**Flying roof washer for noise barriers**

**Who needs it and why**
- A systems integrator is equipping one road operator, whose noise barriers have curved roofs above live lanes.
- Washing by hand needs a lane closure, a lift and rope access.
- We need a tracked cleaning robot with roller brushes, carried onto the roof by its own quadcopter. It washes with the rotors still.

**The site**
- Roof arched across the direction of travel, radius 20 m or more. Cover strips up to 15 mm high lie across it.
- Wet roof, friction down to 0.3. Rain and spray.
- Ground pump gives 3 bar and at most 6.5 l/min through a 3/8 inch hose.

**Targets**
- Washed width at least 950 mm a pass, at 0.3 m/s or more.
- Carries 3 kg of hanging hose in flight.
- The hose may pull from any side over at least 300°. It must let go before it drags the machine.
- At least 4 minutes in the air with the hose, keeping a fifth of the charge.
- At least 20 minutes of washing on a charge.
- Take-off mass at most 45 kg, without hose.
- Footprint on the roof within 1.4 x 1.6 m. Whole machine within 2.2 x 2.2 m and 0.8 m high, propellers turning, supply hose excepted.

**Safety and service**
- One button on the machine stops every drive without software.
- Driving and flying exclude each other.
- Comes apart for carrying. Wearing parts change on site with hand tools.

**Business**
- 40 machines a year.
- Unit cost aim: EUR 15,000, including tooling spread over the first year.

---

## What the roof and the hose demand

Four cases size the machine:

- **Flight.** I budget 35 kg, but the assemblies add up to about 41 kg: crawler 24.6, legs and hose gear 1.9, hub 4.3, rotors 6.0, flight battery 4.0. I size for 40.8 kg, or 400 N, plus 29 N of hose.
- **Hose snag.** The bristles carry about 50 N a brush, which leaves 300 N on the tracks. At friction 0.3 they hold 90 N, so the hose must part below that.
- **Strips.** A 15 mm strip passes under the belly and lifts one end of the crawler.
- **Arch.** On a 20 m radius, a roof 550 mm from the crown lies 550² / 40,000 = 7.6 mm lower. The bristles must make that up.

## One brush or two, and where the hose leaves

| Choice | Option | At the brief's limits | Verdict |
|---|---|---|---|
| Brushes | one, in front | 5.2 kg at 515 mm moves a 35 kg machine's balance 76 mm forward | no |
| | one at each end | balanced; opposed rotation cancels the drag | chosen |
| Hose | fixed at the rear | lies in the tracks' way when reversing | no |
| | boom on a central swivel | caught between two legs, under 90° | no |
| | boom on a ring outside the legs | 345° | chosen |
| Propellers | 30 inch | about 4.1 min with hose | too close |
| | 34 inch | about 4.7 min with hose | chosen |
| Hub plates | carbon laminate | lighter, dearer | no |
| | 6061 sheet | heavier, cut with the other plates | chosen for cost |

Strips also favour two brushes. With the front wheels on a strip, the front brush rises 15 + 15 x 245/540 = 22 mm, and 15 x 785/270 = 44 mm just before the crawler tips over it, but its arms drop only 10 mm. It skips a band of about 270 mm, which the rear brush washes once the tracks are level again.

## Staying in the air with a hose on one side

The rotors stand on a 1070 mm square, leaving 206 mm between 864 mm propellers. Ideal hover power at 400 N is about 3.3 kW. At just over half overall efficiency I allow 6.55 kW, or 148 A at 44.4 V. Four fifths of 16 Ah then lasts 5.2 min, and about 4.7 min with the hose.

The hose hangs 954 mm from the centre. With the machine itself in balance, the nearest rotor carries 100 + 7 + 29 x 954 / (2 x 757) = 125 N. A motor with a 20 mm stack gives 6.5 N m continuously, at most 5% over the need and too little for gusts above live lanes. A 25 mm stack gives 8.1 N m, 29% over it, for about 140 g more a rotor.

Each arm is a 30 x 27 mm carbon tube. At 200 N peak thrust, 495 mm outside its outer support, it bends with 99 N m. Over 912 mm³ that is 109 MPa. A milled socket holds the tube at two places 112 mm apart. The pin that sets its length sits at the inner one, where bending has died out.

Four 16 mm legs join hub and deck. A 1 g side jolt of the 14.3 kg above them gives 35 N x 268 mm = 9 N m a leg, or 25 MPa at the threaded end.

## Drives: need against supply

| Axis | Needs | Has |
|---|---|---|
| Rotor | 125 N x 0.05 N m/N = 6.3 N m, estimate | 8.1 continuous, 10 peak |
| Track, straight | (70 N hose + 40 N rolling) / 2 = 55 N | 6.9 N m / 50.9 mm = 135 N |
| Track, turning at friction 0.8 | 0.8 x 400 x 540 / 4 / 520 = 83 N | 135 N, 275 peak |
| Brush | 50 N x 0.5 x 75 mm = 1.9 N m | 3.1 N m, 6 peak |

The track pulley moves the belt 320 mm a turn. At 66.7 rpm that is 0.36 m/s. The drive wheel runs in two 6804 bearings, so belt pull stays off the gearbox. Two jack screws a side slide the idler and are turned from the front.

Each brush has a 150 W gearmotor and a 20:30 tooth belt. Its 40 x 1 mm core sags 0.6 mm under 50 N.

## Brushes that float

Each module hangs on two box-tube arms, pivoted 245 mm behind the brush axis. Its own weight presses the bristles on, so there is no spring to set. It moves 10 mm down and about 53 mm up. Adjustable screws in the arms meet the deck and stop it in flight; rubber buffers stop it at the top.

## A hose that follows but lets go

The ring, 500 mm on its centre line, runs between acetal cones on the legs with 2 mm radial play, enough for a rolled and welded hoop. The boom is also the water pipe. Its outlet lies outside the crawler's corners, which reach 913 mm. A breakaway coupling parts at 70 N, below the tracks' 90 N. Until then the boom sees 70 N x 634 mm = 44 N m, or 83 MPa against a yield of 240 for 6061-T6. The ring beside its weld, where the heat takes about half that strength, still has to be worked out for the same pull.

A recoil hose joins deck and ring and winds round the legs. Three legs carry loose rollers for it. A finger stops the ring before the hose reaches the fourth.

## Forty machines: no moulds

| Pieces | Material | Process and what it asks |
|---|---|---|
| Deck, pan, hoods, end plates, battery tray | 5052-H32 | laser and brake; constant thickness |
| Side, track, hub and motor plates | 6061-T6 | laser; flat |
| Cross bars | 6061-T6 flat | sawn, jig-drilled |
| Rails, brush arms, cores | 6063-T6 tube | sawn; in rails and arms, sleeves under the bolts stop crushing |
| Drive hubs, axles, journals | 7075-T6 | turned |
| Housings, legs, boom | 6061-T6 | turned |
| Arm sockets, clamps, boom block | 6061-T6 | milled |
| Hose ring | 6061-T6 tube | rolled, welded |
| Cones, road and hose rollers, bushes | acetal | turned |
| Pulley halves, boxes, canopy, nose, pod shells, guards | PA12 | powder printed; no draft |

At 40 a year a mould for the canopy or a box would weigh on every machine. The two brush modules share all their made pieces but the hood, and tracks and brushes share one bearing housing. Motors, controllers, propellers, carbon tubes, belts, bearings, batteries, valves and avionics are bought.

## Power, water and one stop button

The flight battery feeds the rotors. A separate 25.6 V, 10 Ah battery feeds the crawler, which draws 22 A with all drives at rating: 27 min.

The stop button has two contacts. One drops the crawler's relay, so tracks, brushes and valves lose power and the tracks' spring brakes close. The other opens the flight contactor. A link cable interlocks driving and flying. It rises with the stop loop through a conduit placed where the hose never sweeps.

Fourteen nozzles at 0.4 l/min take 5.6 l/min. The crawler's gearmotors, the valves and both batteries are IP65 or better, but the rotor motors are open; the control board sits in a gasketed box, and the pan has drain slots.

## Building it and taking it apart

Bars, legs and boxes go on the deck first, then the track units, pan and brush modules. Hose ring, hub, arms, batteries and propellers follow. A roller drops out once guard, belt with its pulleys, and three screws at each end are off. For carrying, four leg screws are reached through holes in the pan; two cables and the recoil hose are unplugged, and the aircraft lifts off with the ring.

## Check against the brief

| Target | Verdict |
|---|---|
| Width 950 mm | met on a flat roof, 1098 mm of bristle; on the arch only if the bristles make up 475² / 40,000 = 5.6 mm at the edges of the 950 mm, to be tested |
| 20 m arch | to be tested: bristle contact at the ends |
| 15 mm strips | belly clearance 22 mm and brush lift 53 mm suffice; the climb at friction 0.3 is missed at a square edge, which the belt's 55 mm end radius meets at arccos(40 / 55) = 43°, while evenly loaded tracks climb about 2 x arctan 0.3 = 33°, and less against the hose's pull. Larger or raised end wheels must bring the angle well below that; then the climb and the skipped band are to be tested |
| 0.3 m/s | met, 0.36 |
| Pump, 6.5 l/min at 3 bar | met for flow, 5.6 by nozzle rating at 3 bar; height and hose take some of that pressure, so the spray left on the roof has to be worked out |
| 3 kg hose in flight | to be tested in gusts: by estimate the nearest rotor has 29% continuous torque in hand |
| Hose over 300° | met, 345°; not a full turn, so the operator must unwind it |
| Hose lets go | met by calculation on the level while the boom can follow, 70 against 90 N; missed at the ring's two stops, where a sideways pull of 70 N x 954 mm = 67 N m turns the machine against about 90 N x 0.3 m = 27 N m from the tracks, so the stop finger must trip the coupling well below 27 N m; missed too off the crown, where the slope takes 400 N x 950 / 20,000 = 19 N one pass out and leaves 71 N, with nothing to spare, and takes 38 N two passes out and leaves 52 N, so the coupling must part at a lower pull. Both releases must be worked out for the outermost pass and tested with the hose swinging in gusts and the boom striking its stops, since a false release in flight drops the hose on live lanes. At (90 - 29) / 400 x 20 m = 3.05 m from the crown the tracks hold only the hose's own 29 N, so passes must end well short of that |
| 4 min in the air | to be tested, 4.7 estimated |
| 20 min washing | met at rated current, 27 to empty |
| 45 kg | about 41 by estimate, 6 over my budget and only 9% under the limit: not shown until the first machine is weighed |
| Footprint 1.4 x 1.6 m | met, 1.23 x 1.36 |
| 2.2 m square, 0.8 m high | met, 1.93 and 0.70 |
| Stop without software; interlock | stop met by its circuit; interlock to be tested |
| Rain and spray | to be tested, once the maker of the open rotor motors has confirmed their windings and bearings for rain |
| Comes apart, hand tools | met for carrying, bristles and belts; met for the pressed bearings, a workshop job, because spare wheels and rollers come with their bearings already fitted and are changed whole |
| 40 a year | met: no process needs a mould |
| EUR 15,000 | not costed: all pieces, assembly and tooling must be priced for 40 machines before release; mould-free processes, shared pieces and aluminium hub plates serve it |

One more weak spot: the soft coil of the recoil hose may brush the brush arms' end caps in passing. The first machine must show whether it wears.

The model below still lacks both changes to the hose's release and the new end wheels for the strips. It can't be released before they are in.

design.py (build123d, millimetres) builds the pieces and their assembly, and ends with product, the parts list, where each made piece names the folder of its shop programs. Its other words: bodies: what moves as one, the first standing still; joins: how the copies of a body hold; joints: a tree, each at 0 in the pose drawn; stops: copies that meet at the end of a range; couples: gears, screws, belts and cables; rolls: how it runs on the floor; cables: drawn only; order: each copy with the way it comes from, and how far; show: about six seconds of the product at work; along: threaded on before the wire is fixed; yearly: how many are made in a year; spec: the ratings, loads, sizes and flows of such a product; drives: what moves each axis; tools: tool points with their payload. Part 1 of 4:

FILE: design.py
"""Flying roof cleaner: a tracked crawler with two roller brushes, carried by a quadcopter."""

import itertools
import math
import operator
from functools import cache, reduce

from build123d import *


SIDES = (-1, 1)
UP, DOWN, RIGHT, LEFT, REAR, FRONT = (0, 0, 1), (0, 0, -1), (1, 0, 0), (-1, 0, 0), (0, 1, 0), (0, -1, 0)
LOW = (Align.CENTER, Align.CENTER, Align.MIN)
HIGH = (Align.CENTER, Align.CENTER, Align.MAX)
FLIP = Rot(180, 0, 0)
ENDS = [Location(), FLIP]


def mirrored(x, y):
    return [(a * x, b * y) for b in SIDES for a in SIDES]


def polar(radius, angle):
    return radius * math.cos(math.radians(angle)), radius * math.sin(math.radians(angle))


def bolt_circle(diameter, count=4, start=45):
    return [polar(diameter / 2, start + 360 * k / count) for k in range(count)]


# Stock and standard sizes
SKIN, SHEET, HUB_SHEET, PLATE = 1, 1.5, 2, 3
BAR_W, BAR_T, BAR_HOLE, BAR_THREAD = 25, 8, 7.5, 12
WALL = 2
LEAD = 0.3
PITCH = {3: 0.5, 4: 0.7, 5: 0.8, 6: 1, 8: 1.25, 14: 1.5, 16: 1.5, 20: 1.5}
CLEAR = {3: 3.4, 4: 4.5, 5: 5.5, 6: 6.6, 8: 9}
CLINCH_HOLE = 5.4
PILOT = 2.7  # for thread-forming screws of 3.5
BIG_BORE, BIG_OD, BIG_W = 20, 32, 7  # bearing 6804-2RS
SMALL_BORE, SMALL_OD, SMALL_W = 12, 21, 5  # bearing 6801-2RS
BIG_SEAT, SMALL_SEAT = BIG_OD + 0.02, SMALL_OD - 0.01  # H7 for the standing ring, M7 for the turning one
WAVE_GAP, WAVE_FREE = 1, 1.2  # the bearing away from each drive floats on a wave washer
SPRING_PIN = 4  # ISO 8752
ACETAL_SEAT = SMALL_OD - 0.08  # stays tight when warm and wet
BIG_JOURNAL, SMALL_JOURNAL = BIG_BORE + 0.005, SMALL_BORE + 0.005  # k5
FITTING = 14  # M14 x 1.5 water fittings

# Chassis
BODY_X, BODY_Y, BELLY_Z, DECK_Z, BOW = 197, 340, 22, 150, 40
UNDER_DECK = DECK_Z - SHEET
BAR_Z = UNDER_DECK - BAR_T / 2
POST = 155
END_BAR_Y = 325
PAN_Y = END_BAR_Y + BAR_W / 2
DECK_SCREWS_X, PAN_SCREWS_X = (-130, 0, 130), (-70, 70)
PAN_TABS_Y, PAN_TAB_Z, PAN_TAB_W, PAN_TAB_H = (-195, -65, 65, 195), 33, 60, 20
PAN_SLOTS = [(40 * k, y) for k in range(-3, 4) for y in (-190, 0, 190)]  # all in the chassis is sealed, and water runs out here
PORT_X, PORT_Z, GROMMET_HOLE, GLAND_HOLE, STOP_PORT_X = 138, 105, 18, 16.3, 100  # hose and cable ways in the pan's ends
TEE_Y, SWITCH_X, SWITCH_Y, SWITCH_HOLE = 118, 56, 290, 22.3
CONDUIT_X, CONDUIT_FOOT_Y, CONDUIT_HEAD_Y = -130, -116, -58  # link cable and stop loop rise to the hub by the ring's stop, where the hose never comes
CONDUIT_FOOT, CONDUIT_HEAD = (CONDUIT_X, CONDUIT_FOOT_Y), (CONDUIT_X, CONDUIT_HEAD_Y)
SIDE_WINDOWS = [(100, 80, 60, 92), (90, 36, 245, 113)]  # length, height and middle, behind the tracks
BAR_LIGHTENING = 14

# Tracks: T10 belt, 1400 long, on 32 teeth
TRACK_X, TRACK_W, SPAN = 260, 100, 120
WHEEL_Y, WHEEL_Z = 270, 55
TEETH, TOOTH_PITCH, TOOTH_H, PULLEY_R = 32, 10, 2.5, 50
GUIDE_W, GUIDE_H = 6, 4
ROLLERS_Y, ROLLER_D = (-130, 0, 130), 48
ROLLER_Z = WHEEL_Z - PULLEY_R + TOOTH_H + ROLLER_D / 2
ROLLER_LANDS = ((6, 12), (43, 50))
HUB_D, HUB_BORE, WHEEL_BORE, SHOULDER_D = 26, 16, 19, 23
FLANGE_D, FLANGE_T, FLANGE_PCD, WEB, RIB_H = 50, GUIDE_W + 2, 40, 3, 40
SHAFT_D, KEY_W, KEY_TO, KEYED = 12, 4, 7.8, 32  # gearbox shaft with a DIN 6885 key
HOUSING_D, HOUSING_T, HOUSING_PCD, SPIGOT_D, SPIGOT_L, LIP_D = 54, 9, 44, 33, 2.5, 28
AXLE_D, AXLE_THREAD = 14, 12
AXLE_SPACER = (15, SMALL_BORE + 0.2, (SPAN - TRACK_W) / 2 - 0.2)  # shuts the bearings in against side loads
TENSION_Y, SLACKEN, TIGHTEN = 195, 16, 3
JACK_X, JACK_L, JACK_SOCKET = 55, 90, 2  # the jack screws run in the idler's axle and are turned from the front, beside the belt
STUB_D, STUB_L, E_CLIP = 8, 6, (6, 12, 0.7, 5.3)  # ends of the idler's axle; groove, outside, thickness and gap of clip DIN 6799
TRACK_PLATE_R = WHEEL_Z - BELLY_Z
GEARMOTOR_L = 165

# Brush module, as it lies at the front
BRUSH_Y, BRUSH_Z, BRUSH_D, BRUSH_L = -515, 75, 150, 1100
SLEEVE_D, CORE_D, CORE_WALL, CORE_X, CORE_BOLT_X = 50, 40, 1, 562, 556
PLUG_L, PLUG_BORE, BOND = 45, 32, 0.05  # the journals are bonded in the core
END_X = 575
RAIL, RAIL_WALL, TUBE_WALL = 20, 1, 1.5
RAIL_SLEEVE_D, ARM_SLEEVE_D, SLEEVE_PLAY = 7, 8, 0.2  # sleeves keep the bolts from crushing the tubes
INSERT_D, INSERT_L, INSERT_PIN, INSERT_SUNK = 17.8, 28, 23, 0.2  # pinned in the rails' ends; their screws draw plate and rail together
FRONT_RAIL, REAR_RAIL = (-615, 114), (-415, 100)
HOOD_X, HOOD_Z, HOOD_SLOPE, HOOD_BOLTS_X = 265, 174, 38, (-235, 0, 235)
HOOD_FRONT, HOOD_REAR = FRONT_RAIL[0] - RAIL / 2 - SKIN, REAR_RAIL[0] + RAIL / 2 + SKIN
STOP_X, STOP_LEAD_Z, STOP_DEPTH = -56, 152, 30  # stop button on the rear hood's slope, clear of the boom and between the rotors
SPRAY, SPRAY_D, SPRAY_WALL = (-627, 83), 18, 3
NOZZLES_X, NOZZLE_AIM = [160 * k for k in range(-3, 4)], 40  # aimed under the brush; the fans still overlap by a fifth with the module right down
NOZZLE_THREAD, NOZZLE_PITCH = 9.73, 0.907  # R1/8, sealed in the thread
ARM_X, ARM_W, ARM_H, ARM_NOSE, ARM_TAIL, ARM_BOLTS_Y = 175, 30, 20, -583, -228, (-563, -425)
PIVOT_Y, PIVOT_Z, EAR_R = -270, HOOD_Z + ARM_H / 2, 13
PIN_D, BUSH_D, DROP, LIFT, BUFFER_H = 10, 14, 2.4, 12, 15  # the brush floats from 10 below the tracks to 50 above
SCREW_GAP = (END_BAR_Y + PIVOT_Y + 4) * math.sin(math.radians(DROP))  # under the height screws' heads while the bristles carry the module
BELT_CENTRES, BELT_LEAN, BELT_W, BELT_X, BELT_TRAVEL = 112.2, 80, 15, 591, 2  # HTD 350-5M-15
BRUSH_TEETH, MOTOR_TEETH, BELT_PITCH = 30, 20, 5
MOTOR_Y, MOTOR_Z = BRUSH_Y + polar(BELT_CENTRES, BELT_LEAN)[0], BRUSH_Z + polar(BELT_CENTRES, BELT_LEAN)[1]
MOTOR_D, MOTOR_L, MOTOR_PILOT = 48, 255, 22
MOTOR_FLANGE, MOTOR_SCREWS = 54, bolt_circle(44, start=0)  # a key passes pulley and belt
BRUSH_SCREWS = bolt_circle(HOUSING_PCD, start=0)[:3]  # with these out, the roller drops from its end plates
JOURNAL_X, JOURNAL_FLAT = 608, 1
GUARD_R, GUARD_H = 32, 35
GUARD_EARS = [(BRUSH_Y - 41, BRUSH_Z + 12), (BRUSH_Y + 43, BRUSH_Z + 5), (MOTOR_Y, MOTOR_Z + 40)]
SUPPORT_X, SUPPORT_BOLT = 310, 18
VALVE_X, VALVE_Z, VALVE_BOLT = -295, 152, 12
JUNCTION_Z, JUNCTION_BOLT = 138, 25
SENSOR_X, SENSOR_Y, SENSOR_Z, SENSOR_TAB = 597, -663, 99, 30
END_TOP, END_REAR, END_FRONT, END_BOTTOM = 132, -397, -640, 38

# Control box and battery bay, both hung in the deck
BOX_L, BOX_W, BOX_FLOOR, BOX_RIM, BOX_FLANGE, LID_Z = 210, 150, 100, 17, 5, 184
BOX_SCREWS = [(x, s * (BOX_W / 2 + 11)) for s in SIDES for x in (-BOX_L / 2 - 6, 0, BOX_L / 2 + 6)]
GASKET_W, GASKET_T, GASKET_SEAT = 5, 4, 2.7  # closed-cell foam, squeezed by a third
GLANDS_X, GLAND_Y = [28 * k for k in range(-3, 4)], 58
BOARD_L, BOARD_W, BOARD_T, BOARD_Y, BOARD_Z = 196, 96, 1.6, -20, 120
PLUG_Y, SUPPLY_Y, RECEIVER_PLUG = 2, -24, (-42, -55)
BOARD_POSTS = [(x, 33) for x in (-16, 13, 64)]  # under the fuses
BOARD_HOLES = mirrored(BOARD_L / 2 - 5, BOARD_W / 2 - 5)
BAY_Y, BAY_L, BAY_W, BAY_RIM, BAY_LEAD_Z = -240, 250, 110, 14, 120
BAY_SCREWS = mirrored(BAY_L / 2 - 18, BAY_W / 2 + 7)
CELLS, STRAP = (215, 103, 74), (150, 25, 4)  # crawler battery, low enough to come out under the hose ring, and its lifting strap
BAY_PLAY = 1.5  # on each side of the battery
CELLS_X = (BAY_L - CELLS[0]) / 2 - WALL - BAY_PLAY
PAD, PAD_SQUEEZED, HATCH_PADS = (60, 20, 6), 4.5, 95  # foam pads, which press on a battery only when its hatch or gate is screwed shut
BAY_FLOOR = DECK_Z + BOX_FLANGE - PAD_SQUEEZED - CELLS[2] - WALL

# Legs, hose ring and boom
POST_D, RING_D, RING_TUBE, RING_Z = 16, 500, 20, 250
POST_R = math.hypot(POST, POST)
GUIDE_D, GUIDE_WAIST, GUIDE_T, GUIDE_FLANK = 62, 34, 14, 15  # two cones on each post make a vee: one goes on before the ring, one after it
GUIDE_PLAY = 2  # on the radius, for a rolled and welded hoop, which lies on the lower cones
GUIDE_GROOVE = RING_D / 2 - POST_R  # radius at which the ring's centre line passes a roller
GUIDE_Z = RING_Z + GUIDE_PLAY * math.tan(math.radians(GUIDE_FLANK))
SHIM, CIRCLIP = 0.5, (15.2, 21, 1, 2.5)  # groove, outside, thickness and gap of circlip DIN 471
SHIMS_Z = (GUIDE_Z - GUIDE_T - SHIM, GUIDE_Z + GUIDE_T)
CIRCLIPS_Z = (SHIMS_Z[0] - CIRCLIP[2], SHIMS_Z[1] + SHIM + 0.3)
CROWN_D, CROWN_H, CROWN_BORE = 48, 26, 36  # the front left roller's crown stops the block's finger
BOOM_ANGLE, BOOM_RISE, BOOM_Z, BOOM_D, BOOM_WALL, BOOM_ROOT, BOOM_L = 42, 4, 268, 20, 2.5, 284, 580
BOOM_THREAD, BOOM_SOCKET, BOOM_FIT = 18, 38, 0.05  # threaded at the tip only; the plain root sits in a reamed seat
SEAL_GROOVE, LOCK_GROOVE = (17.6, 3, 5), (19, 9, 14)  # for O-ring and set screw: diameter, from, to
BLOCK_IN, BLOCK_LOW, BLOCK_T, BLOCK_PORT = 254, 226, 28, 274
FINGER_R, FINGER_END, FINGER_CORNER, FINGER_SCREWS = 235, 270, 2, [(263, -8), (263, 8)]
COIL_R, COIL_PITCH, COIL_TURNS, COIL_Z = 30, 15, 7.25, 198  # recoil hose from deck to ring
HOSE_ROLLER = (22, POST_D + 0.5, 84)  # outside, bore and length; it turns on its post between deck and circlip, with play for grit
CONDUIT_D, CONDUIT_WALL, CONDUIT_LOW = 12, 1, 143  # clamped in a gland under the hub; its foot slides in the deck's grommet
CONDUIT_BEND, CONDUIT_R, CONDUIT_JOG_Z = 30, 50, 320  # above the ring it steps aside from the arm's socket
CONDUIT_GLAND, CONDUIT_THREAD, CONDUIT_NUT = 20, 9, (26, 6)  # M20 x 1.5
GLAND_SEAL_Z, GLAND_SEAL, GLAND_GRIP = 14, (17, 9), 1.2  # the gland's cap draws its rubber insert onto the conduit

# Hub and arms
ROTOR = 535
ROTOR_R = math.hypot(ROTOR, ROTOR)
TUBE_D, TUBE_L, TUBE_Z, TUBE_TIP, TUBE_FIT = 30, 675, 440, 51, 0.05  # the tube runs on under the motor
TUBE_ROOT = ROTOR_R + TUBE_TIP - TUBE_L
CLAMP_W, CLAMP_H, CLAMP_T, CLAMP_BOLT, CLAMP_SLIT, CLAMP_CORNER = 52, 40, 10, 20.5, 2.5, 3
SOCKET_R, SOCKET_SPAN, SOCKET_WEB = 206, 112, 3.5  # two clamp rings on a web that joins the hub plates into a beam
SOCKET_BOLTS = mirrored(SOCKET_SPAN / 2, CLAMP_BOLT) + [(0, -CLAMP_BOLT)]
SPACERS = mirrored(49, 109) + mirrored(112, 44)  # keep the top plate from buckling
POD_CLAMPS = (-40, 40)  # one on each side of the motor
ARM_PINS = [SOCKET_R - SOCKET_SPAN / 2] + [ROTOR_R + x for x in POD_CLAMPS]  # set the arm's length and stand its motor upright
HUB_LOW, HUB_TOP = TUBE_Z - CLAMP_H / 2, TUBE_Z + CLAMP_H / 2
HUB_UNDER = HUB_LOW - HUB_SHEET
LOBE_R, LOBE_W = 278, 70
CANOPY = [(455, 376, 336, 120), (470, 362, 322, 115), (484, 310, 274, 100), (495, 206, 182, 70), (500, 90, 80, 32)]  # height, width, length, corner
CANOPY_SCREWS = mirrored(170, 42)
MAST_D, MAST_WALL, MAST_FOOT, MAST_SOCKET, MAST_TOP = 10, 1.5, 510, 542, 680
AERIAL, AERIAL_LEAN, AERIAL_WAY = (190, -125), 30, (148, -72)
RADIO_X, RADIO_SCREW = 135, 25
PDB_Y, PDB_L, PDB_W, PDB_H = -4, 176, 70, 22
CONTACTOR_Y, CONTACTOR_L, SOCKET_Y = 127, 58, 138
PDB_HOLES, CONTACTOR_HOLES = (tuple(mirrored(28, length / 2 - 10)) for length in (PDB_L, CONTACTOR_L))
PDB_SCREWS = [(x, middle + y) for middle, points in ((PDB_Y, PDB_HOLES), (CONTACTOR_Y, CONTACTOR_HOLES)) for x, y in points]
PACK, HANDLE, PACK_PLAY, HEADROOM = (156, 200, 68), (100, 30, 8), 2, 5  # flight battery and the room round it
PACK_Z = HUB_UNDER - HEADROOM - PACK[2]
LINER, LINER_X = (190, 14, 1), 62  # slick strips on which the battery slides
TRAY_X, TRAY_Y, TRAY_Z = PACK[0] / 2 + PACK_PLAY + LINER[2], PACK[1] / 2 + PAD_SQUEEZED, PACK_Z - LINER[2]
TRAY_SCREWS, TRAY_FLANGE = mirrored(93, 45), 103
GATE_W, GATE_H, GATE_SCREWS = 90, 50, [(s * 25, TRAY_Z - 13) for s in SIDES]
FC, FC_PAD_T = (90, 50, 18), 3  # flight controller
NOSE_REAR, NOSE_FRONT, NOSE_W, NOSE_H, CHIN_W, CHIN_Z = -130, -215, 276, 58, 144, 322
NOSE_SCREWS = [(s * x, y) for x, y in ((40, -157), (66, -140)) for s in SIDES]
LAMPS, CAMERA, EYE_D, EYE_L, EYE_LEAD = [(-108, 389), (108, 389)], (0, 352), 32, 22, 10
NOSE_WAY = (0, -148)

# Motor pods, about the rotor's axis with x along the arm
POD_R, POD_NECK, POD_TAIL, POD_TIP, POD_FLOOR = 54, 32, -95, 67, 406
POD_SCREWS = [(-70.5, -24), (-70.5, 24), (58, 0)]
STATOR_PCD, STATOR_Z, BELL_D, BELL_Z, BELL_TOP = 50, HUB_TOP + PLATE, 104, 480, 529
PROP_Z, PROP_HUB, PROP_PCD, PROP_PILOT, PROP_PITCH, CAP_D, CAP_T = 537, 14, 28, 10, 280, 42, 4
BLADE = [(18, 30, 11), (50, 40, 10), (100, 64, 7), (160, 76, 6), (240, 68, 5), (320, 54, 4), (390, 38, 3), (432, 14, 1.5)]  # radius, chord, thickness
ARM_ANGLES = (45, 135, 225, 315)
PROP_ANGLES = (57, 60, -66, -55)
ESC, ESC_FLANGE, ESC_RIBS, ESC_RIB_H = (60, CLAMP_W, 16), 4, 9, 10  # bolted under the clamps, with its ribs out in the rotor's wash
PHASE_Y, BEACON_Z = 22, 428


def on(point, out=UP, x=None):
    """A place on a face at point, with its z along out."""
    return Location(Plane(origin=point, x_dir=x, z_dir=out))


def spots(points, z, out=UP):
    return [on((x, y, z), out) for x, y in points]


def drill(diameter, depth, places):
    with Locations(*places):
        Cylinder(diameter / 2, depth, align=HIGH, mode=Mode.SUBTRACT)


def tap(size, depth, places):
    """A blind thread with its core hole running on below it."""
    drill(size, depth, places)
    drill(size - PITCH[size], depth + 3 * PITCH[size], places)


def lead_in(diameter, places, size=0.5):
    with Locations(*places):
        Cone(diameter / 2, diameter / 2 + size, size, align=HIGH, mode=Mode.SUBTRACT)


def holes(diameter, points):
    with Locations(*points):
        Circle(diameter / 2, mode=Mode.SUBTRACT)


def windows(width, height, corner, points):
    with Locations(*points):
        RectangleRounded(width, height, corner, mode=Mode.SUBTRACT)


def contour(z, steps, inside=False, lead=LEAD):
    """Radii and heights of a stepped shaft or bore, (diameter, length) a step, with lead-in chamfers."""
    way, points = -1 if inside else 1, []
    for k, (d, length) in enumerate(steps):
        opens, closes = (not 0 <= n < len(steps) or way * (d - steps[n][0]) > 0 for n in (k - 1, k + 1))
        points += [(d / 2 - way * lead, z), (d / 2, z + lead)] if opens else [(d / 2, z)]
        z += length
        points += [(d / 2, z - lead), (d / 2 - way * lead, z)] if closes else [(d / 2, z)]
    return points


def half_section(outside, bore=None):
    bore = bore or [(0, outside[0][1]), (0, outside[-1][1])]
    with BuildSketch(Plane.XZ) as sketch:
        with BuildLine():
            Polyline(*outside, *reversed(bore), close=True)
        make_face()
    return sketch.sketch


def groove(diameter, start, end):
    revolve(half_section([(diameter, start), (diameter, end)], [(diameter / 2, start), (diameter / 2, end)]), Axis.Z, mode=Mode.SUBTRACT)


def folded(plane, thickness, *corners, radius=None):
    """The section of a bent sheet whose middle runs through the corners."""
    with BuildSketch(plane) as sketch:
        with BuildLine() as middle:
            FilletPolyline(*corners, radius=(radius or thickness) + thickness / 2)
        trace(middle.line, line_width=thickness)
    return sketch.sketch


def rounded_outline(corners, radius):
    with BuildLine() as line:
        FilletPolyline(*corners, radius=radius, close=True)
    make_face(line.edges())


# ---------------------------------------------------------------- chassis
DECK_SCREWS = [(x, s * END_BAR_Y) for s in SIDES for x in DECK_SCREWS_X]
DECK_NUTS = BOX_SCREWS + [(x, BAY_Y + y) for x, y in BAY_SCREWS]
PAN_SIDE_SCREWS = [on((s * (BODY_X + PLATE), y, PAN_TAB_Z), (s, 0, 0)) for s in SIDES for y in PAN_TABS_Y]
PAN_END_SCREWS = [on((x, s * (PAN_Y + SKIN), BAR_Z), (0, s, 0)) for s in SIDES for x in PAN_SCREWS_X]
HOSE_PORTS, TRUNK_PORTS = ([on((way * s * PORT_X, s * (PAN_Y + SKIN), PORT_Z), (0, s, 0)) for s in SIDES] for way in (1, -1))
STOP_PORT = on((STOP_PORT_X, PAN_Y + SKIN, PORT_Z), REAR)


def track_holes():
    """What side plate and track plate have in common."""
    holes(CLEAR[6], [(y, ROLLER_Z) for y in ROLLERS_Y])
    holes(CLEAR[4], [(y, WHEEL_Z + z) for y, z in mirrored(TENSION_Y, BAR_HOLE)])
    holes(CLEAR[4], [(WHEEL_Y + y, WHEEL_Z + z) for y, z in bolt_circle(HOUSING_PCD)])
    with Locations((-WHEEL_Y + (SLACKEN - TIGHTEN) / 2, WHEEL_Z)):
        SlotCenterToCenter(SLACKEN + TIGHTEN, STUB_D + 0.25, mode=Mode.SUBTRACT)


@cache
def make_side_plate():
    half = [(BODY_Y - BOW, BELLY_Z), (BODY_Y, BELLY_Z + BOW), (BODY_Y, DECK_Z), (-PIVOT_Y + 30, DECK_Z), (-PIVOT_Y + 10, PIVOT_Z + EAR_R), (-PIVOT_Y - 10, PIVOT_Z + EAR_R), (-PIVOT_Y - 30, DECK_Z)]
    with BuildPart() as part:
        with BuildSketch(Plane.YZ):
            rounded_outline(half + [(-y, z) for y, z in reversed(half)], 5)
            track_holes()
            holes(BIG_OD + 0.3, [(WHEEL_Y, WHEEL_Z)])
            holes(CLEAR[4], [(s * y + dy, BAR_Z) for y in (POST, END_BAR_Y) for s in SIDES for dy in (-BAR_HOLE, BAR_HOLE)])
            holes(CLEAR[6], [(s * PIVOT_Y, PIVOT_Z) for s in SIDES])
            holes(CLEAR[4], [(y, PAN_TAB_Z) for y in PAN_TABS_Y])
            for length, height, y, z in SIDE_WINDOWS:
                windows(length, height, 12, [(s * y, z) for s in SIDES])
        extrude(amount=PLATE / 2, both=True)
    return part.part


@cache
def make_track_plate():
    with BuildPart() as part:
        with BuildSketch(Plane.YZ):
            with Locations((0, WHEEL_Z)):
                SlotCenterToCenter(2 * WHEEL_Y, 2 * TRACK_PLATE_R)
            track_holes()
            holes(SPIGOT_D + 0.3, [(WHEEL_Y, WHEEL_Z)])
            holes(12, [(y, PAN_TAB_Z) for y in PAN_TABS_Y])
            windows(105, 32, 12, [(y, 63) for y in (-120, 0, 120)])
        extrude(amount=PLATE / 2, both=True)
    return part.part


@cache
def make_deck():
    with BuildPart() as part:
        with BuildSketch():
            RectangleRounded(2 * BODY_X - 0.6, 2 * BODY_Y, 3)
            windows(BOX_L + 1, BOX_W + 1, 10, [(0, 0)])
            windows(BAY_L + 1, BAY_W + 1, 4, [(0, BAY_Y)])
            holes(CLINCH_HOLE, DECK_NUTS)
            holes(CLEAR[8], mirrored(POST, POST))
            holes(CLEAR[4], DECK_SCREWS)
            holes(SWITCH_HOLE, [(s * SWITCH_X, SWITCH_Y) for s in SIDES])
            holes(GLAND_HOLE, [(0, TEE_Y)])
            holes(GROMMET_HOLE, [CONDUIT_FOOT])
        extrude(amount=SHEET)
    return part.part


@cache
def make_belly_pan():
    y, z, x = PAN_Y + SKIN / 2, BELLY_Z + SKIN / 2, BODY_X - SKIN / 2
    with BuildPart() as part:
        extrude(folded(Plane.YZ, SKIN, (-y, UNDER_DECK - 0.3), (-y, z + BOW), (BOW - y, z), (y - BOW, z), (y, z + BOW), (y, UNDER_DECK - 0.3)), amount=BODY_X - 2 * SKIN, both=True)
        for tab in PAN_TABS_Y:
            extrude(folded(Plane.XZ.offset(-tab), SKIN, (-x, z + PAN_TAB_H), (-x, z), (x, z), (x, z + PAN_TAB_H)), amount=PAN_TAB_W / 2, both=True)
        drill(CLINCH_HOLE, SKIN, [p * Pos(0, 0, -PLATE) for p in PAN_SIDE_SCREWS])
        drill(CLEAR[4], SKIN, PAN_END_SCREWS)
        drill(GROMMET_HOLE, SKIN, HOSE_PORTS + [STOP_PORT])
        drill(GLAND_HOLE, SKIN, TRUNK_PORTS)
        with BuildSketch(Plane.XY.offset(BELLY_Z)):
            with Locations(*PAN_SLOTS):
                SlotOverall(170, 24, rotation=90)
        extrude(amount=SKIN, mode=Mode.SUBTRACT)
        drill(16, SKIN, spots(mirrored(POST, POST), BELLY_Z, DOWN))  # for the key that parts aircraft and crawler
    return part.part


def bar_ends(length):
    return [on((s * length / 2, y, 0), (s, 0, 0)) for s in SIDES for y in (-BAR_HOLE, BAR_HOLE)]


POST_BAR_HOLES = spots([(s * POST, 0) for s in SIDES], BAR_T / 2)
END_BAR_TOP = spots([(x, 0) for x in DECK_SCREWS_X], BAR_T / 2)
END_BAR_EDGE = [on((x, -BAR_W / 2, 0), FRONT) for x in PAN_SCREWS_X]
JACK_HOLES = spots([(s * JACK_X, 0) for s in SIDES], BAR_T / 2)
POST_BAR_LIGHT, END_BAR_LIGHT, TENSION_BAR_LIGHT = (spots([(s * x, 0) for s in SIDES for x in row], BAR_T / 2) for row in (range(10, 131, 20), (15, 35, 55, 90, 110, 150), (10, 30)))


@cache
def make_post_bar():
    with BuildPart() as part:
        Box(2 * BODY_X, BAR_W, BAR_T)
        tap(4, BAR_THREAD, bar_ends(2 * BODY_X))
        drill(CLEAR[8], BAR_T, POST_BAR_HOLES)
        drill(BAR_LIGHTENING, BAR_T, POST_BAR_LIGHT)
    return part.part


@cache
def make_end_bar():
    with BuildPart() as part:
        Box(2 * BODY_X, BAR_W, BAR_T)
        tap(4, BAR_THREAD, bar_ends(2 * BODY_X))
        drill(4, BAR_T, END_BAR_TOP)
        tap(4, BAR_THREAD, END_BAR_EDGE)
        drill(BAR_LIGHTENING, BAR_T, END_BAR_LIGHT)
    return part.part


@cache
def make_tension_bar():
    with BuildPart() as part:
        Box(SPAN, BAR_W, BAR_T)
        tap(4, BAR_THREAD, bar_ends(SPAN))
        drill(5.2, JACK_SOCKET, JACK_HOLES)
        drill(BAR_LIGHTENING, BAR_T, TENSION_BAR_LIGHT)
    return part.part


# ---------------------------------------------------------------- tracks
JOURNAL_STEP = SPAN / 2 - HOUSING_T - TRACK_W / 2
HALF_W = (TRACK_W - FLANGE_T) / 2
DRIVE_HUB_END = TRACK_W / 2 + JOURNAL_STEP + BIG_W
HUB_STEPS = [(HUB_D, HALF_W), (FLANGE_D, FLANGE_T), (HUB_D, HALF_W)]
DRIVE_HUB = contour(-DRIVE_HUB_END, [(BIG_JOURNAL, BIG_W), (SHOULDER_D, JOURNAL_STEP), *HUB_STEPS, (SHOULDER_D, JOURNAL_STEP), (BIG_JOURNAL, BIG_W)])
DRIVE_HUB_BORE = contour(-DRIVE_HUB_END, [(SHAFT_D, KEYED), (HUB_BORE, 2 * DRIVE_HUB_END - KEYED)], inside=True)
DRIVE_HUB_BORE[2:4] = [(SHAFT_D / 2, KEYED - DRIVE_HUB_END)]
IDLER_HUB = contour(-TRACK_W / 2, HUB_STEPS)
SEATS, ROLLER_SEATS = (contour(-TRACK_W / 2, [(seat, SMALL_W), (WHEEL_BORE, TRACK_W - 2 * SMALL_W), (seat, SMALL_W)], inside=True) for seat in (SMALL_SEAT, ACETAL_SEAT))
AXLE_JOURNAL = (SPAN - TRACK_W) / 2 + SMALL_W
AXLE_STEPS = [(SMALL_JOURNAL, AXLE_JOURNAL), (AXLE_D, SPAN - 2 * AXLE_JOURNAL), (SMALL_JOURNAL, AXLE_JOURNAL)]
AXLE = contour(-SPAN / 2, AXLE_STEPS)
IDLER_AXLE = contour(-SPAN / 2 - STUB_L, [(STUB_D, STUB_L), *AXLE_STEPS, (STUB_D, STUB_L)])
E_CLIP_Z = SPAN / 2 + PLATE + 0.2
E_GROOVES = [sorted((s * E_CLIP_Z, s * (E_CLIP_Z + E_CLIP[2] + 0.05))) for s in SIDES]
JACK_THREADS = [on((SMALL_JOURNAL / 2, 0, s * JACK_X), RIGHT) for s in SIDES]
SPACER_END = TRACK_W / 2 + AXLE_SPACER[2]
SPACER_HOLE = on((AXLE_SPACER[0] / 2, 0, JACK_X - SPACER_END), RIGHT)
HOUSING = contour(-SPIGOT_L, [(SPIGOT_D, SPIGOT_L), (HOUSING_D, HOUSING_T)])
WAVE_Z = HOUSING_T - BIG_W - WAVE_GAP
HOUSING_BORE = contour(-SPIGOT_L, [(LIP_D, SPIGOT_L + WAVE_Z), (BIG_SEAT, WAVE_GAP + BIG_W)], inside=True)
MOTOR_RING = contour(0, [(HOUSING_D, HOUSING_T)])
MOTOR_RING_BORE = contour(0, [(BIG_SEAT, HOUSING_T)], inside=True)
HOUSING_HOLES = spots(bolt_circle(HOUSING_PCD), HOUSING_T)
FLANGE_HOLES = spots(bolt_circle(FLANGE_PCD), FLANGE_T / 2)
FLANGE_PIN = on((FLANGE_PCD / 2, 0, FLANGE_T / 2))  # keeps the teeth of both halves in line
KEY_SCREW = on((HUB_D / 2, 0, KEYED / 2 - DRIVE_HUB_END), RIGHT)
KEY_ACCESS = on((PULLEY_R, 0, DRIVE_HUB_END - KEYED / 2 - FLANGE_T / 2), RIGHT)


@cache
def make_pulley_half():
    """Two of them, back to back on the hub's flange, leave the groove for the belt's guide strip."""
    rim, root = PULLEY_R - 5, PULLEY_R - TOOTH_H - 0.1
    with BuildPart() as part:
        with BuildSketch():
            Circle(PULLEY_R)
            with PolarLocations(0, TEETH):
                Polygon((root, -2.1), (PULLEY_R + 0.4, -3.5), (PULLEY_R + 0.4, 3.5), (root, 2.1), align=None, mode=Mode.SUBTRACT)
        extrude(amount=HALF_W)
        with BuildSketch(Plane.XY.offset(WEB)):
            Circle(rim)
        extrude(amount=HALF_W, mode=Mode.SUBTRACT)
        fillet(part.faces().filter_by(Plane.XY).sort_by(Axis.Z)[1].edges(), 1)
        with BuildPart():
            with BuildSketch(Plane.XY.offset(WEB)):
                with PolarLocations(rim / 2 + 8, 8, 22.5):
                    Rectangle(rim - 14, 1.8)
            extrude(amount=RIB_H)
            with Locations((0, 0, WEB + 2)):
                Cone(HUB_D / 2 + 2, rim, RIB_H - 2, align=LOW, mode=Mode.SUBTRACT)
        drill(HUB_D + 0.2, WEB, [Pos(0, 0, WEB)])
        drill(CLEAR[4], WEB, spots(bolt_circle(FLANGE_PCD), WEB))
        drill(SPRING_PIN, WEB, spots([(FLANGE_PCD / 2, 0)], WEB))
        drill(5, 8, [KEY_ACCESS])
    return part.part


@cache
def make_drive_hub():
    with BuildPart() as part:
        revolve(half_section(DRIVE_HUB, DRIVE_HUB_BORE), Axis.Z)
        with Locations((KEY_TO / 2, 0, -DRIVE_HUB_END)):
            Box(KEY_TO, KEY_W, KEYED + 1, align=LOW, mode=Mode.SUBTRACT)
        drill(4, HUB_D / 2, [KEY_SCREW])
        drill(CLEAR[4], FLANGE_T, FLANGE_HOLES)
        drill(SPRING_PIN, FLANGE_T, [FLANGE_PIN])
    return part.part


@cache
def make_idler_hub():
    with BuildPart() as part:
        revolve(half_section(IDLER_HUB, SEATS), Axis.Z)
        drill(CLEAR[4], FLANGE_T, FLANGE_HOLES)
        drill(SPRING_PIN, FLANGE_T, [FLANGE_PIN])
    return part.part


@cache
def make_axle():
    with BuildPart() as part:
        revolve(half_section(AXLE), Axis.Z)
        tap(6, AXLE_THREAD, [end * Pos(0, 0, SPAN / 2) for end in ENDS])
    return part.part


@cache
def make_idler_axle():
    with BuildPart() as part:
        revolve(half_section(IDLER_AXLE), Axis.Z)
        for ends in E_GROOVES:
            groove(E_CLIP[0], *ends)
        drill(5, SMALL_JOURNAL, JACK_THREADS)
    return part.part


@cache
def make_idler_spacer():
    with BuildPart() as part:
        add(make_sleeve(*AXLE_SPACER))
        drill(CLEAR[5], AXLE_SPACER[0], [SPACER_HOLE])
    return part.part


@cache
def make_road_roller():
    with BuildPart() as part:
        revolve(half_section(contour(-TRACK_W / 2, [(HUB_D, TRACK_W)]), ROLLER_SEATS), Axis.Z)
        for start, end in ROLLER_LANDS:
            for low, high in ((start, end), (-end, -start)):
                revolve(half_section([(ROLLER_D / 2, low), (ROLLER_D / 2, high)], [(HUB_D / 2 - 1, low), (HUB_D / 2 - 1, high)]), Axis.Z)
    return part.part


@cache
def make_bearing_housing():
    with BuildPart() as part:
        revolve(half_section(HOUSING, HOUSING_BORE), Axis.Z)
        drill(4, HOUSING_T, HOUSING_HOLES)
    return part.part


@cache
def make_motor_ring():
    with BuildPart() as part:
        revolve(half_section(MOTOR_RING, MOTOR_RING_BORE), Axis.Z)
        drill(CLEAR[4], HOUSING_T, HOUSING_HOLES)
    return part.part


# ---------------------------------------------------------------- brush module
HOOD_BOLTS = [on((x, y, z), out) for y, z, out in ((HOOD_FRONT, FRONT_RAIL[1], FRONT), (HOOD_REAR, REAR_RAIL[1], REAR)) for x in HOOD_BOLTS_X]
JUNCTION_SCREWS = [on((s * JUNCTION_BOLT, HOOD_REAR - SKIN, JUNCTION_Z), FRONT) for s in SIDES]
SUPPORT_HOLES = [(SUPPORT_X + s * SUPPORT_BOLT, 0) for s in SIDES]
VALVE_HOLES = [(VALVE_X + s * VALVE_BOLT, 0) for s in SIDES]
FRONT_RAIL_HOLES = [on((x, RAIL / 2, 0), REAR) for x in HOOD_BOLTS_X]
REAR_RAIL_HOLES = [on((x, -RAIL / 2, 0), FRONT) for x in HOOD_BOLTS_X] + spots(SUPPORT_HOLES + VALVE_HOLES, RAIL / 2)
RAIL_PINS = spots([(s * (END_X - INSERT_SUNK - INSERT_PIN), 0) for s in SIDES], RAIL / 2)
RAIL_INSERT, INSERT_THREAD, INSERT_HOLE = contour(-INSERT_L, [(INSERT_D, INSERT_L)]), 15, on((0, INSERT_D / 2, -INSERT_PIN), REAR)
STOP_BUTTON = on((STOP_X, HOOD_FRONT + (SKIN + HOOD_SLOPE) / 2, HOOD_Z - (SKIN + HOOD_SLOPE) / 2), (0, -1, 1), RIGHT) * Pos(0, 0, SKIN / 2)
STOP_GROMMET = on((STOP_X, HOOD_REAR, STOP_LEAD_Z), REAR)
RAIL_SLEEVE, ARM_SLEEVE = (RAIL_SLEEVE_D, CLEAR[4], RAIL - RAIL_WALL), (ARM_SLEEVE_D, CLEAR[5], ARM_H - TUBE_WALL)
SPRAY_THREAD = 13
SPRAY_ENDS = [on((s * END_X, 0, 0), (s, 0, 0)) for s in SIDES]
NOZZLE_HOLES = [Rot(NOZZLE_AIM, 0, 0) * spot for spot in spots([(x, 0) for x in NOZZLES_X], -SPRAY_D / 2, DOWN)]
ARM_BOLT_HOLES = spots([(0, y - PIVOT_Y) for y in ARM_BOLTS_Y], ARM_H / 2)
ARM_STOP_HOLE = on((0, -END_BAR_Y - PIVOT_Y, ARM_H / 2))
ARM_HOLES = ARM_BOLT_HOLES + [ARM_STOP_HOLE]
CORE_HOLES = [on((0, CORE_D / 2, s * CORE_BOLT_X), REAR) for s in SIDES]
JOURNAL_HOLE = on((0, CORE_D / 2, CORE_BOLT_X - CORE_X), REAR)
PLUG_STEPS, SHOULDER_L = [(CORE_D - 2 * (CORE_WALL + BOND), PLUG_L), (CORE_D, 3)], END_X - HOUSING_T - CORE_X - 3
IDLE_JOURNAL = contour(-PLUG_L, PLUG_STEPS + [(SHOULDER_D, SHOULDER_L), (BIG_JOURNAL, BIG_W)])
DRIVE_JOURNAL = contour(-PLUG_L, PLUG_STEPS + [(SHOULDER_D, SHOULDER_L + WAVE_GAP), (BIG_JOURNAL, BIG_W), (SHAFT_D, JOURNAL_X - END_X + WAVE_Z)])
FLAT_L, PLUG_HOLLOW = 22, PLUG_L - 2
BUSH_FLANGE = BODY_X - ARM_X - ARM_W / 2 - 0.2
PIN_L = BODY_X - ARM_X + ARM_W / 2 + 0.7
PIVOT_PIN = contour(0, [(PIN_D - 0.05, PIN_L), (16, 3)])
PIVOT_BUSH = contour(0, [(20, BUSH_FLANGE), (BUSH_D + 0.08, ARM_W + 0.3)])
PIVOT_BUSH_BORE = contour(0, [(PIN_D + 0.1, BUSH_FLANGE + ARM_W + 0.3)], inside=True)


@cache
def make_hood(stop_button=False):
    front, rear, top = HOOD_FRONT + SKIN / 2, HOOD_REAR - SKIN / 2, HOOD_Z - SKIN / 2
    with BuildPart() as part:
        extrude(folded(Plane.YZ, SKIN, (front, FRONT_RAIL[1] - RAIL / 2), (front, top - HOOD_SLOPE), (front + HOOD_SLOPE, top), (rear, top), (rear, REAR_RAIL[1] - RAIL / 2)), amount=HOOD_X, both=True)
        drill(CLEAR[4], SKIN, HOOD_BOLTS + JUNCTION_SCREWS)
        drill(CLEAR[5], SKIN, spots([(s * ARM_X, y) for s in SIDES for y in ARM_BOLTS_Y], HOOD_Z))
        if stop_button:
            drill(SWITCH_HOLE, SKIN, [STOP_BUTTON])
            drill(GROMMET_HOLE, SKIN, [STOP_GROMMET])
    return part.part


def end_plate_outline(lobe):
    """The plate with a nose for the edge sensor; lobe: further corners that rise to the motor."""
    nose, neck = SENSOR_Y - SENSOR_TAB / 2, SENSOR_Z - 2 * PLATE - 1
    rounded_outline([(END_REAR, REAR_RAIL[1] - 16), (END_REAR, END_TOP), *lobe, (END_FRONT, END_TOP), (END_FRONT, neck - 8), (nose, neck - 8), (nose, neck - 24), (BRUSH_Y - 60, neck - 24), (BRUSH_Y - 25, END_BOTTOM), (BRUSH_Y + 25, END_BOTTOM)], 3)
    with Locations((SENSOR_Y, neck - 8)):
        Rectangle(SENSOR_TAB, 16)
    holes(CLEAR[6], [FRONT_RAIL, REAR_RAIL])
    holes(FITTING + 0.3, [(SPRAY[0], SPRAY[1])])
    SlotCenterPoint((BRUSH_Y, END_BOTTOM), (BRUSH_Y, BRUSH_Z), SPIGOT_D + 0.3, mode=Mode.SUBTRACT)
    holes(CLEAR[4], [(BRUSH_Y + y, BRUSH_Z + z) for y, z in BRUSH_SCREWS])


def sensor_tab(side):
    x, z = side * (END_X + PLATE / 2), SENSOR_Z - PLATE / 2
    extrude(folded(Plane.XZ.offset(-SENSOR_Y), PLATE, (x, z - 10), (x, z), (side * (SENSOR_X + 14), z), radius=PLATE + 1), amount=SENSOR_TAB / 2, both=True)
    drill(12.3, PLATE, [on((side * SENSOR_X, SENSOR_Y, SENSOR_Z))])


@cache
def make_idle_end_plate():
    with BuildPart() as part:
        with BuildSketch(Plane.YZ.offset(-END_X)):
            end_plate_outline([])
        extrude(amount=-PLATE)
        sensor_tab(-1)
    return part.part


@cache
def make_drive_end_plate():
    with BuildPart() as part:
        with BuildSketch(Plane.YZ.offset(END_X)):
            end_plate_outline([(MOTOR_Y + 52, END_TOP), (MOTOR_Y + 36, MOTOR_Z + 22), (MOTOR_Y + 12, MOTOR_Z + 50), (MOTOR_Y - 12, MOTOR_Z + 50), (MOTOR_Y - 36, MOTOR_Z + 22), (MOTOR_Y - 60, END_TOP)])
            holes(CLINCH_HOLE, GUARD_EARS)
            with Locations(Location((MOTOR_Y, MOTOR_Z), BELT_LEAN)):
                SlotCenterToCenter(2 * BELT_TRAVEL, MOTOR_PILOT + 0.3, mode=Mode.SUBTRACT)
                with Locations(*MOTOR_SCREWS):
                    SlotCenterToCenter(2 * BELT_TRAVEL, CLEAR[4], mode=Mode.SUBTRACT)
        extrude(amount=PLATE)
        sensor_tab(1)
    return part.part


def box_section(plane, width, height, wall):
    with BuildSketch(plane) as sketch:
        Rectangle(width, height)
        Rectangle(width - 2 * wall, height - 2 * wall, mode=Mode.SUBTRACT)
    return sketch.sketch


def sleeved_holes(sleeve, depth, places):
    """Bolt holes through a tube, opened in the near wall for a sleeve."""
    across, bore, length = sleeve
    drill(bore, depth, places)
    drill(across + SLEEVE_PLAY, length, places)


@cache
def make_front_rail():
    with BuildPart() as part:
        extrude(box_section(Plane.YZ, RAIL, RAIL, RAIL_WALL), amount=END_X, both=True)
        sleeved_holes(RAIL_SLEEVE, RAIL, FRONT_RAIL_HOLES)
        drill(SPRING_PIN, RAIL, RAIL_PINS)
    return part.part


@cache
def make_rear_rail():
    with BuildPart() as part:
        extrude(box_section(Plane.YZ, RAIL, RAIL, RAIL_WALL), amount=END_X, both=True)
        sleeved_holes(RAIL_SLEEVE, RAIL, REAR_RAIL_HOLES)
        drill(SPRING_PIN, RAIL, RAIL_PINS)
    return part.part


@cache
def make_rail_insert():
    with BuildPart() as part:
        revolve(half_section(RAIL_INSERT), Axis.Z)
        tap(6, INSERT_THREAD, [Location()])
        drill(SPRING_PIN, INSERT_D, [INSERT_HOLE])
    return part.part


@cache
def make_sleeve(across, bore, length):
    with BuildPart() as part:
        revolve(half_section(contour(-length, [(across, length)]), [(bore / 2, -length), (bore / 2, 0)]), Axis.Z)
    return part.part


@cache
def make_spray_bar():
    with BuildPart() as part:
        with BuildSketch(Plane.YZ):
            Circle(SPRAY_D / 2)
            Circle(SPRAY_D / 2 - SPRAY_WALL, mode=Mode.SUBTRACT)
        extrude(amount=END_X, both=True)
        tap(FITTING, SPRAY_THREAD, SPRAY_ENDS)
        drill(NOZZLE_THREAD, SPRAY_D / 2, NOZZLE_HOLES)
    return part.part


@cache
def make_brush_arm():
    with BuildPart() as part:
        extrude(box_section(Plane.XZ.offset(PIVOT_Y - ARM_TAIL), ARM_W, ARM_H, TUBE_WALL), amount=ARM_TAIL - ARM_NOSE)
        drill(BUSH_D, ARM_W, [on((ARM_W / 2, 0, 0), RIGHT)])
        sleeved_holes(ARM_SLEEVE, ARM_H, ARM_HOLES)
    return part.part


@cache
def make_pivot_pin():
    with BuildPart() as part:
        revolve(half_section(PIVOT_PIN), Axis.Z)
        tap(6, AXLE_THREAD, [FLIP])
    return part.part


@cache
def make_pivot_bush():
    with BuildPart() as part:
        revolve(half_section(PIVOT_BUSH, PIVOT_BUSH_BORE), Axis.Z)
    return part.part


@cache
def make_brush_core():
    with BuildPart() as part:
        Cylinder(CORE_D / 2, 2 * CORE_X)
        Hole(CORE_D / 2 - CORE_WALL)
        drill(CLEAR[5], CORE_D, CORE_HOLES)
    return part.part


@cache
def make_idle_journal():
    with BuildPart() as part:
        revolve(half_section(IDLE_JOURNAL), Axis.Z)
        drill(PLUG_BORE, PLUG_HOLLOW, [FLIP * Pos(0, 0, PLUG_L)])
        drill(CLEAR[5], CORE_D, [JOURNAL_HOLE])
    return part.part


@cache
def make_drive_journal():
    with BuildPart() as part:
        revolve(half_section(DRIVE_JOURNAL), Axis.Z)
        drill(PLUG_BORE, PLUG_HOLLOW, [FLIP * Pos(0, 0, PLUG_L)])
        drill(CLEAR[5], CORE_D, [JOURNAL_HOLE])
        with Locations((0, SHAFT_D - JOURNAL_FLAT, JOURNAL_X - CORE_X)):
            Box(SHAFT_D, SHAFT_D, FLAT_L, align=HIGH, mode=Mode.SUBTRACT)
    return part.part


@cache
def make_belt_guard():
    brush, motor = (BRUSH_Y, BRUSH_Z), (MOTOR_Y, MOTOR_Z)
    middle = (Vector(brush) + Vector(motor)) / 2
    with BuildPart() as part:
        with BuildSketch(Plane.YZ):
            SlotCenterPoint(middle, motor, 2 * GUARD_R)
        extrude(amount=GUARD_H)
        fillet(part.faces().sort_by(Axis.X)[-1].edges(), 4)
        with BuildSketch(Plane.YZ):
            for ear in GUARD_EARS:
                SlotCenterPoint((Vector(ear) * 3 + middle) / 4, ear, 14)
            holes(CLEAR[4], GUARD_EARS)
        extrude(amount=PLATE)
        with BuildSketch(Plane.YZ):
            SlotCenterPoint(middle, motor, 2 * (GUARD_R - WALL))
        extrude(amount=GUARD_H - WALL, mode=Mode.SUBTRACT)
        drill(5, 6, [on((GUARD_H / 2, BRUSH_Y, BRUSH_Z - GUARD_R - 1), DOWN)])  # drain
    return part.part


@cache
def make_motor_support():
    rail_y, foot_z, tail = REAR_RAIL[0], REAR_RAIL[1] + RAIL / 2, END_X - MOTOR_L - SUPPORT_X
    with BuildPart() as part:
        with Locations((0, rail_y, foot_z)):
            Box(2 * SUPPORT_BOLT + 14, RAIL, 5, align=LOW)
        with BuildSketch(Plane.YZ):
            rounded_outline([(rail_y + 9, foot_z + 1), (rail_y + 9, foot_z + 22), (MOTOR_Y + 12, MOTOR_Z + 16), (MOTOR_Y, MOTOR_Z - 16), (rail_y - 9, foot_z + 16), (rail_y - 9, foot_z + 1)], 2)
        extrude(amount=6, both=True)
        for start, across, mode in ((-10, MOTOR_D + 6, Mode.ADD), (tail, MOTOR_D + 0.6, Mode.SUBTRACT)):
            with BuildSketch(Plane.YZ.offset(start)):
                with Locations(Location((MOTOR_Y, MOTOR_Z), BELT_LEAN)):
                    SlotCenterToCenter(2 * BELT_TRAVEL, across)  # the motor slides here as the belt is tightened
            extrude(amount=tail + 12 - start, mode=mode)
        drill(MOTOR_D - 6, tail + 8, [on((tail, MOTOR_Y, MOTOR_Z), RIGHT)])
        drill(12, 4, [on((-10, MOTOR_Y, MOTOR_Z), LEFT)])
        drill(CLEAR[4], 5, spots([(s * SUPPORT_BOLT, rail_y) for s in SIDES], foot_z + 5))
    return part.part

# ---------------------------------------------------------------- boxes in the deck
@cache
def make_control_box():
    rim_z, floor_z = DECK_Z + BOX_FLANGE, BOX_FLOOR + 3
    with BuildPart() as part:
        with BuildSketch(Plane.XY.offset(BOX_FLOOR)):
            RectangleRounded(BOX_L, BOX_W, 10)
        extrude(amount=DECK_Z - BOX_FLOOR)
        with BuildSketch(Plane.XY.offset(DECK_Z)):
            RectangleRounded(BOX_L + 2 * BOX_RIM, BOX_W + 2 * BOX_RIM, 12)
            holes(CLEAR[4], BOX_SCREWS)
        extrude(amount=BOX_FLANGE)
        with BuildSketch(Plane.XY.offset(floor_z)):
            RectangleRounded(BOX_L - 2 * WALL, BOX_W - 2 * WALL, 10 - WALL)
        extrude(amount=rim_z - floor_z, mode=Mode.SUBTRACT)
        extrude(gasket_ring(rim_z, 0.8), amount=-GASKET_SEAT, mode=Mode.SUBTRACT)
        bosses = [(x, BOARD_Y + y) for x, y in BOARD_HOLES]
        with Locations(*spots(bosses, floor_z)):
            Cylinder(4.5, BOARD_Z - floor_z, align=LOW)
        with Locations(*spots([(x, BOARD_Y + y) for x, y in BOARD_POSTS], floor_z)):
            Cylinder(3, BOARD_Z - floor_z, align=LOW)
        drill(PILOT, 14, spots(bosses, BOARD_Z))
        drill(GLAND_HOLE, 3, spots([(x, GLAND_Y) for x in GLANDS_X], floor_z))
    return part.part


def gasket_ring(z, room=0.0):
    with BuildSketch(Plane.XY.offset(z)) as sketch:
        RectangleRounded(BOX_L + 2 * (GASKET_W + 1 + room), BOX_W + 2 * (GASKET_W + 1 + room), 11 + GASKET_W + room)
        RectangleRounded(BOX_L + 2 * (1 - room), BOX_W + 2 * (1 - room), 11 - room, mode=Mode.SUBTRACT)
    return sketch.sketch


@cache
def make_lid_gasket():
    with BuildPart() as part:
        extrude(gasket_ring(0), amount=GASKET_T)
    return part.part


@cache
def make_control_lid():
    height = LID_Z - DECK_Z - BOX_FLANGE
    with BuildPart() as part:
        with BuildSketch():
            RectangleRounded(BOX_L + 4, BOX_W + 4, 12)
        extrude(amount=height)
        fillet(part.faces().sort_by(Axis.Z)[-1].edges(), 6)
        with BuildSketch():
            RectangleRounded(BOX_L + 2 * BOX_RIM, BOX_W + 2 * BOX_RIM, 12)
            holes(CLEAR[4], BOX_SCREWS)
        extrude(amount=BOX_FLANGE)
        with BuildPart(mode=Mode.SUBTRACT) as room:
            with BuildSketch():
                RectangleRounded(BOX_L, BOX_W, 12 - WALL)
            extrude(amount=height - WALL)
            fillet(room.faces().sort_by(Axis.Z)[-1].edges(), 6 - WALL)
    return part.part


@cache
def make_battery_bay():
    rim_z, floor_z, wall_x = DECK_Z + BOX_FLANGE, BAY_FLOOR + WALL, CELLS_X - CELLS[0] / 2 - BAY_PLAY - WALL / 2
    with BuildPart() as part:
        with BuildSketch(Plane.XY.offset(BAY_FLOOR)):
            RectangleRounded(BAY_L, BAY_W, 4)
        extrude(amount=DECK_Z - BAY_FLOOR)
        with BuildSketch(Plane.XY.offset(DECK_Z)):
            RectangleRounded(BAY_L + BAY_RIM, BAY_W + 2 * BAY_RIM, 8)
            holes(CLEAR[4], BAY_SCREWS)
        extrude(amount=BOX_FLANGE)
        with BuildSketch(Plane.XY.offset(floor_z)):
            RectangleRounded(BAY_L - 2 * WALL, BAY_W - 2 * WALL, 4 - WALL)
        extrude(amount=rim_z - floor_z, mode=Mode.SUBTRACT)
        with Locations((wall_x, 0, floor_z)):
            Box(WALL, BAY_W - WALL, 35, align=LOW)
        drill(24, WALL, [on((-BAY_L / 2, 0, BAY_LEAD_Z), LEFT)])
        with BuildSketch(Plane.XY.offset(floor_z)):
            with Locations((CELLS_X, 0)), GridLocations(CELLS[0] / 2 - 5, 1, 2, 1):
                RectangleRounded(80, 70, 10)  # the sealed battery drains and cools through these
        extrude(amount=-WALL, mode=Mode.SUBTRACT)
        drill(8, WALL, spots([(10 - BAY_L / 2, s * 25) for s in SIDES], floor_z))
    return part.part


@cache
def make_battery_hatch():
    with BuildPart() as part:
        with BuildSketch():
            RectangleRounded(BAY_L + BAY_RIM, BAY_W + 2 * BAY_RIM, 8)
            holes(CLEAR[4], BAY_SCREWS)
        extrude(amount=SHEET)
    return part.part


@cache
def make_battery_pad():
    with BuildPart() as part:
        with BuildSketch():
            RectangleRounded(PAD[0], PAD[1], 3)
        extrude(amount=PAD[2])
    return part.part


@cache
def make_crawler_board():
    with BuildPart() as part:
        with BuildSketch():
            Rectangle(BOARD_L, BOARD_W)
            holes(3.7, BOARD_HOLES)
        extrude(amount=BOARD_T)
    return part.part


# ---------------------------------------------------------------- legs, ring and boom
def flank(radius):
    """A cone's face as radius and height over the middle of the vee."""
    slope = math.radians(GUIDE_FLANK)
    return radius, RING_TUBE / 2 / math.cos(slope) + (radius - GUIDE_GROOVE + GUIDE_PLAY) * math.tan(slope)


GUIDE_BORE = POST_D + 0.2
RING_ROLLER = [(GUIDE_WAIST / 2 - LEAD, 0), (GUIDE_WAIST / 2, LEAD), flank(GUIDE_WAIST / 2), flank(GUIDE_D / 2), (GUIDE_D / 2, GUIDE_T - LEAD), (GUIDE_D / 2 - LEAD, GUIDE_T)]
RING_ROLLER_BORE = contour(0, [(GUIDE_BORE, GUIDE_T)], inside=True)
STOP_ROLLER = RING_ROLLER + contour(0, [(GUIDE_D, GUIDE_T), (CROWN_D, CROWN_H)])[-3:]
STOP_ROLLER_BORE = contour(0, [(GUIDE_BORE, GUIDE_T), (CROWN_BORE, CROWN_H)], inside=True)
POST_L, POST_THREAD = HUB_UNDER - DECK_Z, 20
POST_OUTSIDE = contour(0, [(POST_D, POST_L)])
POST_GROOVES = [(z - DECK_Z, z - DECK_Z + CIRCLIP[2] + 0.1) for z in CIRCLIPS_Z]
RING_ARC = 359.9  # leaves the root gap of the butt weld, which is dressed flush for the rollers
RING_VENT_D, RING_VENT = 2.5, on((-RING_D / 2, 0, -RING_TUBE / 2), DOWN)  # lets the air out in welding and curing
BOOM_AXIS = Pos(BOOM_ROOT, 0, BOOM_Z) * Rot(0, 90 - BOOM_RISE, 0)
BLOCK_BOOM, BLOCK_INLET = BOOM_AXIS * Pos(0, 0, BOOM_SOCKET), on((BLOCK_PORT, 0, BLOCK_LOW), DOWN)
WATERWAY, WATERWAY_L, INLET_THREAD, FINGER_THREAD = 10, BOOM_SOCKET + 14, 16, 9
ROOT_R = (BOOM_D - BOOM_FIT) / 2
BOOM_OUTSIDE = [(ROOT_R - 0.6, 0), (ROOT_R, 0.6), (ROOT_R, BOOM_SOCKET + 2), (BOOM_D / 2, BOOM_SOCKET + 3), (BOOM_D / 2, BOOM_L - LEAD), (BOOM_D / 2 - LEAD, BOOM_L)]
BOOM_LOCK = BOOM_AXIS * on((-LOCK_GROOVE[0] / 2, 0, sum(LOCK_GROOVE[1:]) / 2), LEFT)
LOCK_HOLE = BOOM_LOCK * Pos(0, 0, 7)
(CHEEK_X, _, BLOCK_TOP), (BLOCK_OUT, _, CHEEK_Z) = ((BLOCK_BOOM * Pos(s * BLOCK_T / 2)).position for s in SIDES)
FINGER_HOLES = spots(FINGER_SCREWS, BLOCK_TOP)
JOG_RISE = (CONDUIT_HEAD_Y - CONDUIT_FOOT_Y) / math.tan(math.radians(CONDUIT_BEND))
CONDUIT_WAY = [(0, CONDUIT_FOOT_Y, CONDUIT_LOW), (0, CONDUIT_FOOT_Y, CONDUIT_JOG_Z - JOG_RISE / 2), (0, CONDUIT_HEAD_Y, CONDUIT_JOG_Z + JOG_RISE / 2), (0, CONDUIT_HEAD_Y, HUB_UNDER)]


@cache
def make_post():
    with BuildPart() as part:
        revolve(half_section(POST_OUTSIDE), Axis.Z)
        for ends in POST_GROOVES:
            groove(CIRCLIP[0], *ends)
        tap(8, POST_THREAD, [FLIP, Pos(0, 0, POST_L)])
    return part.part


@cache
def make_ring_roller(crowned=False):
    with BuildPart() as part:
        revolve(half_section(STOP_ROLLER, STOP_ROLLER_BORE) if crowned else half_section(RING_ROLLER, RING_ROLLER_BORE), Axis.Z)
    return part.part


@cache
def make_hose_ring():
    with BuildPart() as part:
        with BuildSketch(Plane.XZ):
            with Locations((RING_D / 2, 0)):
                Circle(RING_TUBE / 2)
                Circle(RING_TUBE / 2 - TUBE_WALL, mode=Mode.SUBTRACT)
        revolve(axis=Axis.Z, revolution_arc=RING_ARC)
        drill(RING_VENT_D, RING_TUBE / 2, [RING_VENT])
    return part.part
